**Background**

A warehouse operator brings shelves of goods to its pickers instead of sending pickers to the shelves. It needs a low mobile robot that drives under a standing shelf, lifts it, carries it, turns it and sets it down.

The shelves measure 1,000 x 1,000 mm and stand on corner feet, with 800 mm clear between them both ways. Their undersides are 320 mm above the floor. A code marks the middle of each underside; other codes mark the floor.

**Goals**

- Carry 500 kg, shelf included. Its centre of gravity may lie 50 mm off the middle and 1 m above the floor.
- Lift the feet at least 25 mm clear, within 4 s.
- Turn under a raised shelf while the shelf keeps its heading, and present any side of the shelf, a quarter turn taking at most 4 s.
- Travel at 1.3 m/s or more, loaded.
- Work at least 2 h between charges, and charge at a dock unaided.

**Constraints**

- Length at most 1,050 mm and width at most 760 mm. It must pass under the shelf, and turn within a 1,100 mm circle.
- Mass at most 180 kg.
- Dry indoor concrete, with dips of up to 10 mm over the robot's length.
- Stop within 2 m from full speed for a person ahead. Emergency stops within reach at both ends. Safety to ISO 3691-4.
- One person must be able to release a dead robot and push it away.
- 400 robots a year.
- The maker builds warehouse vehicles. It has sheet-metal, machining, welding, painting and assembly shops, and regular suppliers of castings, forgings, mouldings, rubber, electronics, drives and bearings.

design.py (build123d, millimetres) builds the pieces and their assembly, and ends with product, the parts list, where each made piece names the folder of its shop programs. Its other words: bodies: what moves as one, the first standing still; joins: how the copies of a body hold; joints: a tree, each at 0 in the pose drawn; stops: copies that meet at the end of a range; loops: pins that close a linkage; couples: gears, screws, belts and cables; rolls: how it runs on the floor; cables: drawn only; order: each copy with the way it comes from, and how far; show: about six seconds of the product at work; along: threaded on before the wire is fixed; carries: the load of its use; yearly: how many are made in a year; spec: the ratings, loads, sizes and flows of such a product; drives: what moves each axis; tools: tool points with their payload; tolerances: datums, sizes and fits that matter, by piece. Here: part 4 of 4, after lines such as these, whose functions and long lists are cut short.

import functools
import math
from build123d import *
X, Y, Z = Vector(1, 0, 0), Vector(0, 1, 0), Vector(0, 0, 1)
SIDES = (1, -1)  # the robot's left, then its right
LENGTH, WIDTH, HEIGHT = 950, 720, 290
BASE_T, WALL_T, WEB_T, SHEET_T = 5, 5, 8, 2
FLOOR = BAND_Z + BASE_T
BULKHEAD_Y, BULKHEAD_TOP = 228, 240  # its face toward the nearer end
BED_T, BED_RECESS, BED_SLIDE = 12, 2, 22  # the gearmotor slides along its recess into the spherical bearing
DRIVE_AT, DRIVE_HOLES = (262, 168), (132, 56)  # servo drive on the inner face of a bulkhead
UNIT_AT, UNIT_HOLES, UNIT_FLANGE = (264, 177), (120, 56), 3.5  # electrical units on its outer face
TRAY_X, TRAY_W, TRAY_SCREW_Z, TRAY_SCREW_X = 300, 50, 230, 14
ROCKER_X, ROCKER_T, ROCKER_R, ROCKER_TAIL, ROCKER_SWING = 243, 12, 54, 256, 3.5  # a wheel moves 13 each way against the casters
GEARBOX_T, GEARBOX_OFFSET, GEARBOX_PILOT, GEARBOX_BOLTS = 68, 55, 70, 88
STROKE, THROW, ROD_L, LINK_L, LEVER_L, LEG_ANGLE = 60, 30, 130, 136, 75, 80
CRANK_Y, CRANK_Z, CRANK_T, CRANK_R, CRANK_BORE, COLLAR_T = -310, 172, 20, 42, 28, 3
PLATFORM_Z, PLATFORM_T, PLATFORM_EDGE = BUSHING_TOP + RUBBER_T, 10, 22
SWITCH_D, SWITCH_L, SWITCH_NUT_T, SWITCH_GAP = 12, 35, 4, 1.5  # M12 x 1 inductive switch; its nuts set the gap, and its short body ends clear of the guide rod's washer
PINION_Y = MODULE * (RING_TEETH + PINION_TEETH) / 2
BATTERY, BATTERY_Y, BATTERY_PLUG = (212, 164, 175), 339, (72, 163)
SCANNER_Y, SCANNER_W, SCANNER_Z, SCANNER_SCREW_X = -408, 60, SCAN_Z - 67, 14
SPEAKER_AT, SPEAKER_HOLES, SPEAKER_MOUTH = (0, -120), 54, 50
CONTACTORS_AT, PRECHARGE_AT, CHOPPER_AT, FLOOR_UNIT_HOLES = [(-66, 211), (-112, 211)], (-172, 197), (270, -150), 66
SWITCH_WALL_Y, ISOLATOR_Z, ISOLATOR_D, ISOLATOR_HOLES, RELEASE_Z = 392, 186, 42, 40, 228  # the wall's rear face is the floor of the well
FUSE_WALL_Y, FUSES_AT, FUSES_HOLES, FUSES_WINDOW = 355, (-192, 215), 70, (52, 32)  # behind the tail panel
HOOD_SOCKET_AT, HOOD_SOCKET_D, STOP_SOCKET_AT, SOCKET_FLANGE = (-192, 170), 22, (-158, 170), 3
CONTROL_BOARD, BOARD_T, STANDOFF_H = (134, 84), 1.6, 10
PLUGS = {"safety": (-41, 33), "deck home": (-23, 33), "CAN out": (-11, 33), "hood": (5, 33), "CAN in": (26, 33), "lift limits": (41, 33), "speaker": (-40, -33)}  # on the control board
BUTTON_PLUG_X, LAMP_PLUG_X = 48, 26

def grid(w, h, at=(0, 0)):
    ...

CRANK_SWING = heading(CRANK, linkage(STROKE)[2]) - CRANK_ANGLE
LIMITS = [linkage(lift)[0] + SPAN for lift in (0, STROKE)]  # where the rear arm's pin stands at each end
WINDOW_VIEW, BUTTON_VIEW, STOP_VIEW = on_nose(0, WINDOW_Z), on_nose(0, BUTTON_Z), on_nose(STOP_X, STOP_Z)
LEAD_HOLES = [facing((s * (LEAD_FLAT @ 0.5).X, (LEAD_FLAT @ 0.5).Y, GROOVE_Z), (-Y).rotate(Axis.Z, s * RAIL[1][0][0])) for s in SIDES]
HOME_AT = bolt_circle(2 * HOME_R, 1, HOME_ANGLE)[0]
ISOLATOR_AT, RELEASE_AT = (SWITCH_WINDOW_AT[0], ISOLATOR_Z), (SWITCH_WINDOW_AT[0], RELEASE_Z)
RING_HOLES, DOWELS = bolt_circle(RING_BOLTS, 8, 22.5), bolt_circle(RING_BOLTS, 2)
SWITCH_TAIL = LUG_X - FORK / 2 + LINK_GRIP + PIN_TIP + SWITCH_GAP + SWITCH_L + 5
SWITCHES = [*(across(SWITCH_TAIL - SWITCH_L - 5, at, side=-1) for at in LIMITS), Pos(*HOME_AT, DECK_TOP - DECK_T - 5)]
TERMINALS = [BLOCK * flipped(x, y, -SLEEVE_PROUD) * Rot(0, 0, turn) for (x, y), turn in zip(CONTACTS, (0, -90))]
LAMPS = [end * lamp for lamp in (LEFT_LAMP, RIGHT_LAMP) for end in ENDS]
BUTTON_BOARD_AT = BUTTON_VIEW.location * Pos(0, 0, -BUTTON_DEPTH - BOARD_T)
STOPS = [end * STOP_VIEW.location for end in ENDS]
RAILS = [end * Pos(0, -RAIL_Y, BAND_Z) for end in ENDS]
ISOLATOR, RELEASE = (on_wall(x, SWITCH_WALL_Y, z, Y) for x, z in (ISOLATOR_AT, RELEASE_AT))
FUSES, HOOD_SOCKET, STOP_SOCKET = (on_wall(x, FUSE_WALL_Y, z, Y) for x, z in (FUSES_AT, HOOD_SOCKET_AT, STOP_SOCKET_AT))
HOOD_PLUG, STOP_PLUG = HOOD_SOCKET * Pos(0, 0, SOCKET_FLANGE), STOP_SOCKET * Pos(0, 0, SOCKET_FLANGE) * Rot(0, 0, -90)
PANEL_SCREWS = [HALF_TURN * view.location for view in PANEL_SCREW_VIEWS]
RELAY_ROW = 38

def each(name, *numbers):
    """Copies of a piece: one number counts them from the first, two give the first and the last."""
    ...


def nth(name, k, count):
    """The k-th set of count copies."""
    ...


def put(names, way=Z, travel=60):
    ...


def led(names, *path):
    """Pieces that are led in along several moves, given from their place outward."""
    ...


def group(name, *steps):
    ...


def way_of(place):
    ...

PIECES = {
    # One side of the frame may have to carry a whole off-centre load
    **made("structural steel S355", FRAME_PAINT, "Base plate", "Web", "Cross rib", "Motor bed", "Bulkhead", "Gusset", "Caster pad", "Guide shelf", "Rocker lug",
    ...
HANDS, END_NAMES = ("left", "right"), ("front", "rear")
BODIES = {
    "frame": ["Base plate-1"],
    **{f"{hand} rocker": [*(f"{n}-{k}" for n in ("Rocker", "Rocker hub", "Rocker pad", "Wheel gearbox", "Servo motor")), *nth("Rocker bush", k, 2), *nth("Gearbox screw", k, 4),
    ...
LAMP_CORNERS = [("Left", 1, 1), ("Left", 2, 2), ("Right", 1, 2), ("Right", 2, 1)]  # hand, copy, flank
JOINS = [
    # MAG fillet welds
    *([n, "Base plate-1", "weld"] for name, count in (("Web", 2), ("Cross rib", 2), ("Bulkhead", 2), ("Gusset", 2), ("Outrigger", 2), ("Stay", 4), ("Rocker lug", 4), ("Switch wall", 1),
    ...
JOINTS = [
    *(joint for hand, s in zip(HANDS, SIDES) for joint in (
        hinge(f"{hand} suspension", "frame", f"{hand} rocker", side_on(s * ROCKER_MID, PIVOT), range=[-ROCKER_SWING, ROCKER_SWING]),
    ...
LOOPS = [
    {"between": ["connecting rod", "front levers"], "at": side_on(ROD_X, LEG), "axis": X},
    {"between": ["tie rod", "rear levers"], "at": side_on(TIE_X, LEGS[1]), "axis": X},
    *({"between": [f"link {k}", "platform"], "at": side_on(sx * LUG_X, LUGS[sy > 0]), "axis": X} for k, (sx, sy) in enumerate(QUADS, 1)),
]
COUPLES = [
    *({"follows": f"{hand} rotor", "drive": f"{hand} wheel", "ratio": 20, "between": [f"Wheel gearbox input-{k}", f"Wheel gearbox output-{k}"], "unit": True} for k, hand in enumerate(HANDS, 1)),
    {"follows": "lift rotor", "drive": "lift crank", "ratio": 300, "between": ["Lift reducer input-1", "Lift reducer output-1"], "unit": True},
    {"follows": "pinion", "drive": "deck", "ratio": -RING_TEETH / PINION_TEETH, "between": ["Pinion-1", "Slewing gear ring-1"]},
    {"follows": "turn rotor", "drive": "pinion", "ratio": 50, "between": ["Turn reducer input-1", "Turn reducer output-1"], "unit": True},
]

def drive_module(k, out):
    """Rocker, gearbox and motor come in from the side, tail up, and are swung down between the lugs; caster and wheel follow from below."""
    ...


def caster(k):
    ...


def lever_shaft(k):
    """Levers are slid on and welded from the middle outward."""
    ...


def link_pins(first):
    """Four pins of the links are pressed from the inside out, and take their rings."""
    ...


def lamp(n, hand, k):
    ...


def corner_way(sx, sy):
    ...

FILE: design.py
LAMP_WAYS = [corner_way(*q) for q in ((1, -1), (-1, 1), (-1, -1), (1, 1))]
ORDER = [
    group("frame", "Base plate-1", put(each("Web", 2), Z, 200), put(each("Cross rib", 2), Z, 200), put("Motor bed-1", Z, 200), put(each("Bulkhead", 2), Z, 220), put(each("Gusset", 2), Z, 220),
          put(each("Caster pad", 2), Z, 220), put(each("Outrigger", 2) + each("Stay", 4), Z, 220), put(each("Rocker lug", 4), Z, 220), put(each("Post pad", 2), Z, 220),
          put(["Switch wall-1", "Fuse wall-1"], Z, 220), put(each("Guide shelf", 2)), put(each("Skirt", 2)), put(each("Bumper rail", 2))),
    {"put": ["@frame"]},
    *(put(f"Grommet-{k}", -way_of(rail * hole), 6) for k, (rail, hole) in enumerate(((rail, hole) for rail in RAILS for hole in LEAD_HOLES), 1)),
    caster(1), caster(2), put(each("Caster nut", 8), Z, 150), put(each("Bump stop", 4), Z, 220),
    put([*each("Contactor", 2), "Precharge resistor-1", "Speaker-1"], Z, 220), put(each("Floor screw", 4) + each("Resistor screw", 2) + each("Speaker screw", 4), Z, 220),
    put(each("Servo drive", 2), Z, 150), put(each("Drive screw", 8), Y, 40), put(["Safety relay-1", "Radio-1"], -Y), put(each("Unit screw", 9, 12), -Y),
    group("floor camera", "Floor camera bracket-1", put("Camera-1", -Z, 80), put(nth("Sensor screw", 1, 2), Z, 20)),
    put("@floor camera", Z, 220), put(nth("Bracket screw", 1, 2), Z, 220),
    led(each("Proximity switch", 2), X * -60, Z * 200), led(["Switch nut-1", "Switch nut-3"], X * -20, Z * 200), led(["Switch nut-2", "Switch nut-4"], X * 40, Z * 36, X * 50, Z * 200),
    put(each("Ball bushing", 4), Z, 110), put(each("Bushing screw", 16), Z, 40), put("Battery tray-1", Z, 220),

    # The whole linkage is pinned to its platform on the bench, under a press, and lowered into the frame as one
    lever_shaft(1), lever_shaft(2),
    *(group(f"levers {k}", f"@lever shaft {k}", put(f"Shaft bush-{2 * k - 1}", X, 30), put(f"Shaft bush-{2 * k}", -X, 30)) for k in (1, 2)),
    *(group(f"link {k}", f"Link-{k}", put([f"Link bush-{k}", f"Link bush-{k + 4}"], X, 20)) for k in range(1, 5)),
    group("tie rod", "Tie rod-1", put(each("Rod bush", 2), X, 20)),
    group("connecting rod", "Connecting rod-1", put(["Crank ball race-1", "Crank ball-1"], X, 25), put("Rod bush-3", X, 20)),
    group("platform weldment", "Platform-1", put([f"Platform lug-{n}" for n in (1, 4, 5, 8)], -Z), put([f"Platform lug-{n}" for n in (2, 3, 6, 7)], -Z)),
    group("turning drive", ["Turn reducer-1", "Turn reducer output-1", "Turn reducer input-1"], put(["Turn motor-1", "Turn rotor-1"], -Z, 40), put(nth("Motor screw", 4, 4), -Z, 120)),
    group("shelf camera", "Shelf camera bracket-1", put("Camera-2", Z, 70), put(nth("Sensor screw", 2, 2), -Z, 20)),
    group("lift", "@platform weldment", put([f"@link {k}" for k in range(1, 5)], -Z), *link_pins(5), put(["@levers 1", "@levers 2"], -Z), *link_pins(1),
          put("@tie rod", -Y, 300), put("Link pin-9", -X, 45), put("Link ring-9", X, 8), put("@connecting rod", -Y), put("Leg pin-1", -X, 60), put("Rod ring-1", X, 8),
          put("@turning drive", -Z), put(each("Turn reducer screw", 4), Z, 30), put(each("Dowel", 2), Z, 30),
          put(["Slewing inner ring-1", "Slewing gear ring-1"]), put(each("Ring screw", 8)), put("Pinion-1"), put("Pinion washer-1", Z, 20), put("Pinion screw-1", Z, 25),
          put("@shelf camera", -Z), put(nth("Bracket screw", 2, 2), -Z), put("Camera well-1"), put(each("Well screw", 4)), put("Camera glass-1"),
          put("Home plate-1", -Y), put(each("Home plate screw", 2)), put("Proximity switch-3"), put("Switch nut-5", -Z, 25), put("Switch nut-6"),
          put(each("Guide rod", 4), -Z), put(each("Guide screw", 4)), put(each("Lift buffer", 4), -Z, 170)),
    put("@lift", Z, 230),
    *(step for k, out in ((1, X), (2, -X)) for step in (led([f"Side shaft-{k}"], out * 35, Z * -9, out * 230), put(f"Side shaft-{k + 2}", out, 260),
                                                      put(nth("Side shaft screw", k, 4) + nth("Side shaft screw", k + 2, 4), out, 260))),
    put("Brake chopper-1", Z, 220), put(each("Floor screw", 5, 6), Z, 220),
    put(each("Lift buffer", 5, 8), -Z, 70), put(each("End washer", 3, 6), -Z, 70), put(each("Guide screw", 5, 8), -Z, 80),  # the four upper guide screws are tightened only now
    *drive_module(1, X), *drive_module(2, -X),
    group("crank", "Crank-1", put("Crank pin-1", X, 40), put("Crank dowel-1", -X, 30)),
    group("lift drive", ["Lift reducer-1", "Lift reducer output-1", "Lift reducer input-1"], put(["Servo motor-3", "Servo rotor-3"], -X, 40), put(nth("Motor screw", 3, 4), -X, 150),
          put("@crank", X, 40), put(each("Crank screw", 6), X, 40)),
    led(["@lift drive"], X * -BED_SLIDE, Z * 200), put(each("Foot screw", 6), Z, 150), put("Rod ring-2", X, 10),

    group("scanner", "Scanner bracket-1", put("Scanner-1"), put(nth("Sensor screw", 3, 2), -Z)), put("@scanner", Z, 150), put(nth("Bracket screw", 3, 2), Z, 150),
    group("charge block", "Charge block-1", put(each("Charge contact", 2), Y, 20), put(each("Contact sleeve", 2), -Y, 30), put(each("Contact screw", 2), Y, 45),
          *(put(each(name, 2), -Y, 20) for name in ("Terminal", "Contact washer", "Contact nut"))),
    put("@charge block", Z, 150), put(each("Block screw", 2), Z, 150),
    put(each("Cable tray", 2)), put(each("Tray screw", 4), -Y, 30), put(each("Tray screw", 5, 8), Y, 30),
    put(["Navigation computer-1", "Converter 24 V-1", "Converter 12 V-1"], Y, 50), put(each("Unit screw", 8), Y, 60),
    put(["Fuse panel-1", "Hood socket-1", "Stop socket-1"], Y, 100), put(["Isolator-1", "Isolator handle-1"], Y, 100), put(["Release switch-1", "Release barrel-1"], Y, 100),
    put(each("Wall screw", 6), Y), put([*each("Wall nut", 2), "Socket nut-1"], -Y, 40),
    put(each("Standoff", 4), -Y, 30), put("Control board-1", -Y, 60), put(each("Board screw", 4), -Y, 30),
    *(group(f"post {k}", f"Hood post-{k}", put(f"Post stud-{k}", -Z, 20)) for k in range(1, 5)), put(each("Antenna", 2) + [f"@post {k}" for k in range(1, 5)], Z, 150),
    put("Bumper-1", -Y), put("Bumper-2", Y), put("Contact strip-1", -Y), put("Contact strip-2", Y),
    put("Battery-1", Z, 260), put(each("Battery pad", 2)), put("Battery strap-1", Z, 260), put(each("Strap screw", 4), Z, 220),

    *(lamp(n, hand, k) for n, (hand, k, _) in enumerate(LAMP_CORNERS, 1)),
    group("button board", "Button board-1", *(put([f"Key switch-{k}", f"Key plunger-{k}"], BUTTON_VIEW.z_dir, 20) for k in range(1, 4)), put(each("Button cap", 3), BUTTON_VIEW.z_dir, 20)),
    group("nose", "Nose panel-1", put("Scanner liner-1", Y),
          put("Button frame-1", -BUTTON_VIEW.z_dir), put("@button board", -BUTTON_VIEW.z_dir), put(each("Button board screw", 4), -BUTTON_VIEW.z_dir, 20),
          put("Stop seat-1", -way_of(STOPS[0]), 30), put(["Stop button-1", "Stop head-1"], way_of(STOPS[0])), put("Stop nut-1", -way_of(STOPS[0]), 45)),
    group("tail", "Tail panel-1", put("Switch well-1", -Y), put("Stop seat-2", -way_of(STOPS[1]), 30), put(["Stop button-2", "Stop head-2"], way_of(STOPS[1])), put("Stop nut-2", -way_of(STOPS[1]), 45)),
    group("hood", "Top shell-1", put(each("Flank strip", 2) + each("Panel strip", 2), -Z, 30), put("Flank-1", X), put("Flank-2", -X), put("@nose", -Y),
          *(put(f"@lamp {n}", -way, 40) for n, way in enumerate(LAMP_WAYS, 1)),
          *(put(f"{hand} {inlay}-{k}", way, 30) for inlay in ("brow", "lens") for (hand, k, _), way in zip(LAMP_CORNERS, LAMP_WAYS)),
          *(put(f"Panel nut-{k}", -way_of(at), 10) for k, at in enumerate(PANEL_SCREWS, 1)), put("Number label-1", X, 20), put("Number label-2", -X, 20)),
    put(each("Hood washer", 4), Z, 30), put("@hood", Z, 260), put(each("Hood screw", 4), Z, 30),
    led(["Hood plug-1"], Y * 15, X * 30, Y * 100), put("Stop plug-1", Y, 110), led(["@tail"], Y * 6 + Z, Y * 100), *(put(f"Panel screw-{k}", way_of(at), 20) for k, at in enumerate(PANEL_SCREWS, 1)),
    group("deck", "Deck-1", put("Home flag screw-1", -Z, 20), put("Deck guard-1", -Z, 20)), put("@deck", Z, 80), put(each("Deck screw", 8), Z, 40), put(["Deck pad-1", "Screw mat-1"], Z, 30),
]

# ---- Harness. Power and the stop circuit run along the right tray, signals along the left one.
# It is tied to the trays' slots, and passes under the deck's guard. Ties and the units' own plugs are left off
LANE_Z, UNDER_Z, CROSS_Z, HOOD_Z = BULKHEAD_TOP + 2 * SHEET_T + 3, BULKHEAD_TOP - 3, 254, 266  # on and under a tray, across the robot, and clipped in the hood
DRIVE_Y, DRIVE_TOP, BUS_Z, UNIT_Y, RELAY_Y = BULKHEAD_Y - WALL_T - 15, DRIVE_AT[1] + 51, DRIVE_AT[1] + 10, BULKHEAD_Y + 15, -BULKHEAD_Y - RELAY_ROW
BUS_IN, BUS_OUT = DRIVE_AT[0] - 64, DRIVE_AT[0] + 63
PLUG_Y, PLUG_Z, OUTSIDE_X = BATTERY_Y - BATTERY[1] / 2 - 6, FLOOR + SHEET_T + BATTERY_PLUG[1], 186  # cables rise outside the guard at this x
UPPER_TOP, LOWER_TOP, RELAY_TOP = (UNIT_AT[1] + rise for rise in (48, -8, 0))
FUSES_Y, ISOLATOR_Y, CONTACTOR_TOP, STUD_TOP = FUSE_WALL_Y - WALL_T - 10, SWITCH_WALL_Y - 50, FLOOR + 58, FLOOR + 68
(MINUS_X, CONTACTOR_Y), (PLUS_X, _) = CONTACTORS_AT
LOOP_Z = 132  # leads from the platform hang in a loop down to here; the stroke raises it by 30
POWER, MOTOR, CONTROL, DATA, SAFETY = "#c0281e rubber", "#e07b1a rubber", "grey rubber", "#2f8f4e rubber", "#d8b400 rubber"


def cable(d, finish, *legs, **moving):
    """A cable along the corners of its legs, each rounded; a leg on a moving body comes first, and hangs free to the frame's."""
    through = []
    for body, corners in [*((name.replace("_", " "), leg) for name, leg in moving.items()), ("frame", [p for leg in legs for p in leg])]:
        points = [Vector(*p) for p in corners]
        ways = [(b - a).normalized() for a, b in zip(points, points[1:])]
        through.append([body, points[0], ways[0]])
        for p, a, b in zip(points[1:], ways, ways[1:]):
            radius, half = 3.5 * d, math.radians(a.get_angle(b)) / 2
            back, inward = radius * math.tan(half), (b - a).normalized()
            through += [[body, p - a * back, a], [body, p + inward * (radius / math.cos(half) - radius), (a + b).normalized()], [body, p + b * back, b]]
        through.append([body, points[-1], ways[-1]])
    return {"d": d, "finish": finish, "through": through}


def up(x, y, top, z):
    """Out of a socket that faces up, as far as z."""
    return [(x, y, top), (x, y, z)]


def down(x, y, top, z):
    return up(x, y, top, z)[::-1]


def lower_socket(x, out, z=None):
    """To the 12 V converter, under the other one; from the height z if it is given."""
    return [(x, out, z)] * (z is not None) + [(x, out, LOWER_TOP + 16), *down(x, UNIT_Y, LOWER_TOP, LOWER_TOP + 16)]


def to_relay(x, z=LANE_Z):
    return down(x, RELAY_Y, RELAY_TOP, z)


def lead(place, x, z, length):
    """Straight out of the back of a placed part."""
    return [tuple((place * Pos(x, 0, depth)).position) for depth in (z, z - length)]


def sideways(place, x, y, z, length):
    """Out of a lug or an angled plug, along its x."""
    return [tuple((place * Pos(reach, y, z)).position) for reach in (x, x + length)]


def board_plug(name, out, z=None, aside=0):
    """Into a plug of the control board, from the height z if it is given."""
    x, level = UNIT_AT[0] + PLUGS[name][0] + aside, UNIT_AT[1] + PLUGS[name][1]
    return [(x, -out, z)] * (z is not None) + [(x, -out, level), (x, -BULKHEAD_Y - STANDOFF_H - BOARD_T, level)]


def wheel_leads(s, sy, hand):
    """Power and encoder leads of a wheel motor, through the web's window to the drive at that end; they rise well outside the turning guard."""
    return [cable(d, finish, [(s * x, y + sy * 45, 200), (s * x, sy * rise, 200), (s * x, sy * (rise + 30), top)], down(s * x, sy * DRIVE_Y, DRIVE_TOP, top),
                  **{f"{hand}_rocker": [*up(s * 130, y, 142, 168), (s * 190, y, 174)]})
            for d, finish, x, y, rise, top in ((7, MOTOR, 238, -sy * 9 - GEARBOX_OFFSET, 138, 245), (5, DATA, 226, sy * 9 - GEARBOX_OFFSET, 150, 238))]


def crossing(d, finish, x, sy, out, z):
    """From one drive over its bulkhead to the drive on the other side."""
    return cable(d, finish, up(-x, sy * DRIVE_Y, DRIVE_TOP, z), [(-x, sy * out, z), (x, sy * out, z)], down(x, sy * DRIVE_Y, DRIVE_TOP, z))


def lamp_lead(n, x):
    return lead(LAMPS[n - 1], x, -BOARD_T, 17)


def strip_lead(rail, side):
    return lead(rail * LEAD_HOLES[side < 0], 0, 0, 18)


def socket_lead(place, x, y, length):
    return lead(place * Pos(0, y), x, -WALL_T - 10, length)


def fuse_lead(x, row, out):
    """Forward out of the fuse panel's lower (-1) or upper (1) row of terminals, as far as y = out."""
    return [(x, y, FUSES_AT[1] + 7 * row) for y in (FUSES_Y, out)]


def release_lead(x, z, length):
    return lead(RELEASE * Pos(0, z), x, -40, length)


def hood_lead(k, *start):
    """One of the four leads that are clipped inside the hood; they end in its one plug."""
    y, z = grid(5, 5)[k]
    along = [(-278 - 5 * k, sy * 280, HOOD_Z) for sy in (-1, 1)] * (k < 3)
    return cable(4, SAFETY if k == 0 else CONTROL, *start, along, sideways(HOOD_PLUG, HOOD_SOCKET_D + 8, y, 28 + z, 30 + 5 * k)[::-1])


# Rails
#   48 V, 30 A (35 A fuse), 4 mm2: battery, isolator, fuse panel with shunt, one contactor in each pole, then from drive to drive and to the brake chopper.
#     Speeding up under full load takes 18 A; the controller keeps the drives' sum under 30 A
#   48 V, 5 A fuse: fuse panel to both converters
#   54.75 V, 18 A (25 A fuse): charging contacts to the fuse panel, whose diode keeps them dead outside the dock, and on through the isolator to the battery
#   24 V, 4 A from its converter: safety relay, and through that the contactors' coils, scanner, brake release, drives' logic, control board, switches and lamps
#   12 V, 5 A from its converter: computer, radio, and through the computer both cameras; 3.3 V, 0.5 A on the control board
# Switching off: the power button is a dry contact on the battery's own on/off input; held for 2 s, it makes the pack shut its output.
#   The isolator in the tail parts both poles, and takes a padlock
# Drives (15 A, 45 A peak); each has a brake output, a motor and brake cable of 1.5 mm2, an encoder cable, and a safety cable with 24 V, quick stop and both STO channels
#   front left: left wheel; rear right: right wheel; front right: lift; rear left: deck
#   CAN: battery, rear right, rear left, computer, control board, front left, front right; the two at the ends terminate it
# Stop circuit: both stop buttons, both contact strips, the brake release and the scanner's OSSD pair lie on the two channels of the safety relay
#   It opens the quick-stop inputs at once, and the drives brake at 1 m/s2 into battery and chopper. After 1.7 s it opens the STO inputs and both contactors,
#     so that the spring brakes close at a standstill. The protective field is 1.6 m long; astern, where only the strip guards, the robot creeps at 0.1 m/s
#   A reset needs both mirror contacts shut. The minus contactor closes first, the resistor across the plus one charges the drives with 2.3 A, and that one follows after 0.5 s
# Brake release: the key in the tail opens the stop circuit and puts 24 V straight on both wheel brakes, so that the robot can be pushed or towed.
#   With a flat battery, a service pack on the charging contacts feeds it
# Control board: inputs for both lift limits, deck home, the relay's state, the scanner's two fields and two buttons (lift, drive), which work only while they are held;
#   a 24 V output for the relay's reset, and outputs for lamps and speaker. The two lamp boards of each end are chained, so the second has one plug to spare
# Hood: all its leads end in one plug, and the tail's stop button in another; both are reached when the tail panel is off
# Computer: Ethernet to both cameras and to the radio, which has two antennas
CABLES = [
    cable(8, POWER, [(BATTERY_PLUG[0] + 22, PLUG_Y, PLUG_Z), (150, PLUG_Y, PLUG_Z), (ISOLATOR_AT[0], 305, ISOLATOR_Z - 10), (ISOLATOR_AT[0], ISOLATOR_Y, ISOLATOR_Z - 10)]),
    cable(8, POWER, [(ISOLATOR_AT[0], y, ISOLATOR_Z + 10) for y in (ISOLATOR_Y, 300)], [(120, 292, 222)], fuse_lead(-174, 1, 292)[::-1]),
    cable(5, POWER, fuse_lead(-174, -1, 300), [(-124, 290, 176), (-118, 238, 176)], down(MINUS_X, CONTACTOR_Y + 11, STUD_TOP, 160)),
    cable(5, POWER, fuse_lead(-183, -1, 292), [(-132, 280, 166)], down(PLUS_X, CONTACTOR_Y + 11, STUD_TOP, 150)),
    *(cable(5, POWER, up(x, CONTACTOR_Y - 11, STUD_TOP, z), [(-158, DRIVE_Y - 2, z), (-182, DRIVE_Y, z - 14), (-BUS_IN, DRIVE_Y, z - 14)]) for x, z in ((MINUS_X, 197), (PLUS_X, 188))),
    *(cable(3, POWER, [(PLUS_X - 5, CONTACTOR_Y + 11 * s, STUD_TOP - 4), (-134, PRECHARGE_AT[1] + 10 * s, STUD_TOP - 4)], down(PRECHARGE_AT[0], PRECHARGE_AT[1] + 10 * s, FLOOR + 16, STUD_TOP - 4)) for s in SIDES),
    cable(8, POWER, [(-BUS_OUT, s * y, z) for s in SIDES for y, z in ((DRIVE_Y - 8, BUS_Z), (170, BUS_Z), (115, UNDER_Z))[::s]]),
    *(crossing(8, POWER, 263, sy, 300, CROSS_Z) for sy in SIDES),
    cable(5, POWER, [(BUS_IN + 3, y, BUS_Z) for y in (8 - DRIVE_Y, -178)], down(CHOPPER_AT[0] - 32, CHOPPER_AT[1] - 18, FLOOR + 40, 110)),
    cable(5, POWER, sideways(TERMINALS[0], 20, 0, 3.5, 63), [(-115, 275, 140), (-160, 270, 195)], fuse_lead(-199, -1, 284)[::-1]),
    cable(5, POWER, sideways(TERMINALS[1], 20, 0, 3.5, 25), [(-115, 429, 160), (-115, 305, 152), (-170, 276, 184)], fuse_lead(-208, -1, 290)[::-1]),
    cable(5, POWER, fuse_lead(-199, 1, 300), [(-220, 275, 246)], down(-220, UNIT_Y, UPPER_TOP, 246)),
    cable(4, POWER, fuse_lead(-208, 1, 322), lower_socket(-228, 295)),
    cable(4, POWER, up(-282, UNIT_Y, UPPER_TOP, LANE_Z), to_relay(-282)),
    cable(4, POWER, lower_socket(-311, 276, LANE_Z)[::-1], down(-311, -UNIT_Y, UPPER_TOP, LANE_Z)),
    cable(4, POWER, lower_socket(-244, 308, 234)[::-1], [(240, 308, 234)], down(240, UNIT_Y, UPPER_TOP, 243)),

    *wheel_leads(1, -1, "left"), *wheel_leads(-1, 1, "right"),
    *(cable(d, finish, up(-145, CRANK_Y + y, 214, 246), [(-x, -275, 246)], down(-x, -DRIVE_Y, DRIVE_TOP, 252)) for d, finish, x, y in ((7, MOTOR, 238, -9), (5, DATA, 226, 9))),
    *(cable(d, finish, [(135, DRIVE_Y + y, low), *up(OUTSIDE_X, DRIVE_Y + y, low, z)], down(x, DRIVE_Y, DRIVE_TOP, z), platform=[(42, PINION_Y + y, 115), (55, PINION_Y + y, 115)])
      for d, finish, x, y, low, z in ((7, MOTOR, 238, -7, 192, 245), (5, DATA, 226, 7, 184, 237))),

    cable(4, CONTROL, [(-BATTERY_PLUG[0], y, PLUG_Z) for y in (PLUG_Y - 6, 217)], up(-OUTSIDE_X, 217, PLUG_Z, 234), down(-216, DRIVE_Y + 4, DRIVE_TOP, 234)),
    *(crossing(4, CONTROL, 271, sy, 308, CROSS_Z) for sy in SIDES),
    cable(4, CONTROL, up(252, DRIVE_Y, DRIVE_TOP, 246), down(252, UNIT_Y, UPPER_TOP, 246)),
    cable(4, CONTROL, up(290, UNIT_Y, UPPER_TOP, LANE_Z), board_plug("CAN in", 274, LANE_Z)),
    cable(4, CONTROL, up(UNIT_AT[0] + PLUGS["CAN out"][0], -DRIVE_Y, DRIVE_TOP, 246), board_plug("CAN out", 264, 246)),
    cable(5, DATA, up(284, UNIT_Y, UPPER_TOP, LANE_Z), [(284, -324, LANE_Z), (-256, -324, LANE_Z)], down(-256, -UNIT_Y, UPPER_TOP, LANE_Z)),
    cable(5, DATA, [(0, -21, 87), (0, -48, 87), (0, -48, 142), (0, 120, 142), (-48, 168, 142), (-48, 250, 142), (150, 250, 142), (200, 285, 160), (228, 285, 243)], down(228, UNIT_Y, UPPER_TOP, 243)),
    cable(5, DATA, [(132, 186, 206), *up(210, 186, 206, CROSS_Z)], down(220, UNIT_Y, UPPER_TOP, CROSS_Z),
          platform=[(0, 21, 201), (0, 153, 201), *down(115, 153, LOOP_Z, 201), *up(115, 189, LOOP_Z, LOOP_Z + 18)]),
    cable(3, CONTROL, [(-162, -350, 119), (-162, -268, 119), (-162, -268, 238), (-218, -268, 238)], down(-218, -UNIT_Y, UPPER_TOP, 238)),
    cable(3, CONTROL, [(162, -350, 119), (162, -330, 119), (162, -330, 238), (-246, -330, 238)], down(-246, -UNIT_Y, UPPER_TOP, 238)),

    cable(4, SAFETY, up(PLUS_X - 14, CONTACTOR_Y, CONTACTOR_TOP, 206), up(-208, 184, 206, CROSS_Z + 2), [(-288, 130, CROSS_Z + 2), (-288, 40, LANE_Z)], to_relay(-288)),
    cable(3, SAFETY, up(PLUS_X + 12, CONTACTOR_Y, CONTACTOR_TOP, 112), down(MINUS_X - 12, CONTACTOR_Y, CONTACTOR_TOP, 112)),
    cable(4, SAFETY, to_relay(-250)[::-1], down(-250, -DRIVE_Y, DRIVE_TOP, LANE_Z)),
    cable(4, SAFETY, to_relay(-232, 222)[::-1], [(-228, -318, 232), (-195, -316, CROSS_Z + 7), (246, -316, CROSS_Z + 7)], down(246, -DRIVE_Y, DRIVE_TOP, CROSS_Z + 7)),
    *(cable(4, SAFETY, up(s * TRAY_X, -DRIVE_Y, DRIVE_TOP, UNDER_Z), down(s * TRAY_X, DRIVE_Y, DRIVE_TOP, UNDER_Z)) for s in SIDES),
    cable(5, SAFETY, [(-SCANNER_W / 2 - 6, SCANNER_Y + 8, SCANNER_Z + 16), (-190, -392, SCANNER_Z + 16), (-260, -345, 200)], to_relay(-260, 200)),
    cable(4, SAFETY, strip_lead(RAILS[0], -1), [(-110, -430, 135), (-200, -398, 135), (-270, -345, 200)], to_relay(-270, 200)),
    cable(4, SAFETY, strip_lead(RAILS[1], 1), [(-112, 437, 88), (-175, 415, 125), (-240, 355, 150), (-305, 284, LANE_Z)], to_relay(-305)),
    cable(4, SAFETY, socket_lead(HOOD_SOCKET, 6, 0, 24), [(-293, 280, LANE_Z)], to_relay(-293)),
    cable(4, SAFETY, socket_lead(STOP_SOCKET, 0, 0, 18), socket_lead(HOOD_SOCKET, -6, 0, 18)[::-1]),
    cable(4, SAFETY, release_lead(4, 0, 22), [(120, 330, 240), (-228, 330, 240), (-268, 270, 238), (-299, 245, LANE_Z + 5), (-299, 190, LANE_Z)], to_relay(-299)),
    cable(3, SAFETY, release_lead(0, 4, 29), [(120, 323, 246), (-252, 323, 246)], down(-252, DRIVE_Y, DRIVE_TOP, 246)),
    cable(3, SAFETY, release_lead(-4, 0, 22), [(240, 322, 242), (278, 270, LANE_Z), (278, -100, LANE_Z), (216, -185, CROSS_Z + 6)], down(216, -DRIVE_Y, DRIVE_TOP, CROSS_Z + 6)),
    cable(4, SAFETY, to_relay(-218, 238)[::-1], [(-190, -288, 238)], board_plug("safety", 288, 238)),

    cable(3, CONTROL, [(SWITCH_TAIL, *tuple(LIMITS[0])[:2]), (197, *tuple(LIMITS[0])[:2]), (197, 110, 122), *up(268, 112, 165, CROSS_Z), (303, 70, CROSS_Z), (303, 0, LANE_Z)], board_plug("lift limits", 274, LANE_Z, -2)),
    cable(3, CONTROL, [(SWITCH_TAIL, *tuple(LIMITS[1])[:2]), (215, *tuple(LIMITS[1])[:2]), *up(268, 122, 165, CROSS_Z), (307, 80, CROSS_Z), (307, 0, LANE_Z)], board_plug("lift limits", 274, LANE_Z, 2)),
    cable(4, CONTROL, [(165, -254, 210), (200, -256, 198)], board_plug("deck home", 268),
          platform=[*down(*HOME_AT, LOOP_Z, SWITCHES[2].position.Z - SWITCH_L - 5), *up(HOME_AT[0], -254, LOOP_Z, LOOP_Z + 15)]),
    cable(3, CONTROL, [(18, SPEAKER_AT[1], 54), (65, SPEAKER_AT[1], 54), (65, -215, 64), (100, -290, 64), (100, -290, 144)], board_plug("speaker", 290)),

    cable(4, CONTROL, socket_lead(HOOD_SOCKET, 0, 6, 16), [(-232, 322, 200), (-232, 316, CROSS_Z), (268, 316, CROSS_Z), (296, 260, LANE_Z), (296, -190, LANE_Z), (290, -235, CROSS_Z + 8)], board_plug("hood", 282, CROSS_Z + 8)),
    cable(3, CONTROL, socket_lead(HOOD_SOCKET, 0, -6, 70), [(-125, PLUG_Y, PLUG_Z), (-BATTERY_PLUG[0] - 22, PLUG_Y, PLUG_Z)]),

    hood_lead(0, lead(STOPS[0], 0, -46, 24), [(95, -338, HOOD_Z), (-230, -338, HOOD_Z)]),
    hood_lead(1, lead(BUTTON_BOARD_AT, BUTTON_PLUG_X, 0, 30), [(0, -343, HOOD_Z), (-233, -343, HOOD_Z)]),
    hood_lead(2, lamp_lead(3, -LAMP_PLUG_X), [(-280, -362, 170), (-288, -320, 245)]),
    hood_lead(3, lamp_lead(2, -LAMP_PLUG_X), [(-262, 380, 125)]),
    cable(4, CONTROL, lamp_lead(1, -LAMP_PLUG_X), [(190, -412, 122), (125, -447, 120), (-125, -447, 120), (-190, -412, 122)], lamp_lead(3, LAMP_PLUG_X)[::-1]),
    cable(4, CONTROL, lamp_lead(2, LAMP_PLUG_X), [(s * x, y, z) for s in (-1, 1) for x, y, z in ((282, 365, 170), (270, 350, 245), (225, 345, HOOD_Z))[::-s]], lamp_lead(4, -LAMP_PLUG_X)[::-1]),
    cable(4, SAFETY, lead(STOPS[1], 0, -46, 20), [(-128, 381, 122)], sideways(STOP_PLUG, SWITCH_D + 8, 0, 23, 28)[::-1]),
]
product = {
    "name": "Shelf-lifting warehouse robot",
    "yearly": 400,
    "pieces": PIECES,
    "bodies": BODIES,
    "joins": JOINS,
    "joints": JOINTS,
    "loops": LOOPS,
    "couples": COUPLES,
    "stops": [
        {"joint": "lift", "at": 0, "between": ["Lift buffer-1", "Ball bushing-1"]},
        {"joint": "lift", "at": STROKE, "between": ["Lift buffer-5", "Ball bushing-1"]},
        *({"joint": f"{hand} suspension", "at": at, "between": [f"Rocker-{k}", f"Bump stop-{k + n}"]} for k, hand in enumerate(HANDS, 1) for at, n in ((ROCKER_SWING, 0), (-ROCKER_SWING, 2))),
    ],
    "drives": [
        *({"joint": f"{hand} wheel", "by": [f"Servo motor-{k}", f"Servo rotor-{k}"], "rated": 23, "peak": 60, "speed": 860, "brake": True} for k, hand in enumerate(HANDS, 1)),
        {"joint": "lift crank", "by": ["Servo motor-3", "Servo rotor-3"], "rated": 260, "peak": 420, "speed": 55, "brake": True},
        {"joint": "deck", "by": ["Turn motor-1", "Turn rotor-1"], "rated": 150, "peak": 300, "speed": 45, "brake": True},
    ],
    "tools": [{"on": "Deck pad-1", "at": [0, 0, HEIGHT], "payload_kg": 500}],
    "rolls": {"along": -Y, "wheels": [*([f"{hand} wheel", f"Tread-{k}"] for k, hand in enumerate(HANDS, 1)), *([f"caster roll {k}", f"Caster wheel-{k}"] for k in range(1, 5))]},
    "carries": [{"on": ["Deck pad-1"], "newtons": 4905}],
    # Both dowels must enter the slewing ring, and they set the pinion's backlash
    "tolerances": {"Platform": {"features": [{"at": [*at, PLATFORM_T / 2], "size": "H7", "position": 0.03} for at in DOWELS]}},
    "cables": CABLES,
    "order": ORDER,
    "show": [
        {"move": {"roll": 400}, "seconds": 1.2},
        {"move": {"lift crank": round(CRANK_SWING, 1)}, "seconds": 1.5},
        {"move": {"deck": 180}, "seconds": 1.5},
        {"move": {"roll": 0}, "seconds": 1.2},
        {"move": {"lift crank": 0}, "seconds": 1.2},
    ],
    "spec": {"size": [WIDTH, LENGTH, HEIGHT], "grams": 150000, "volts": 48, "watts": 1400},
}
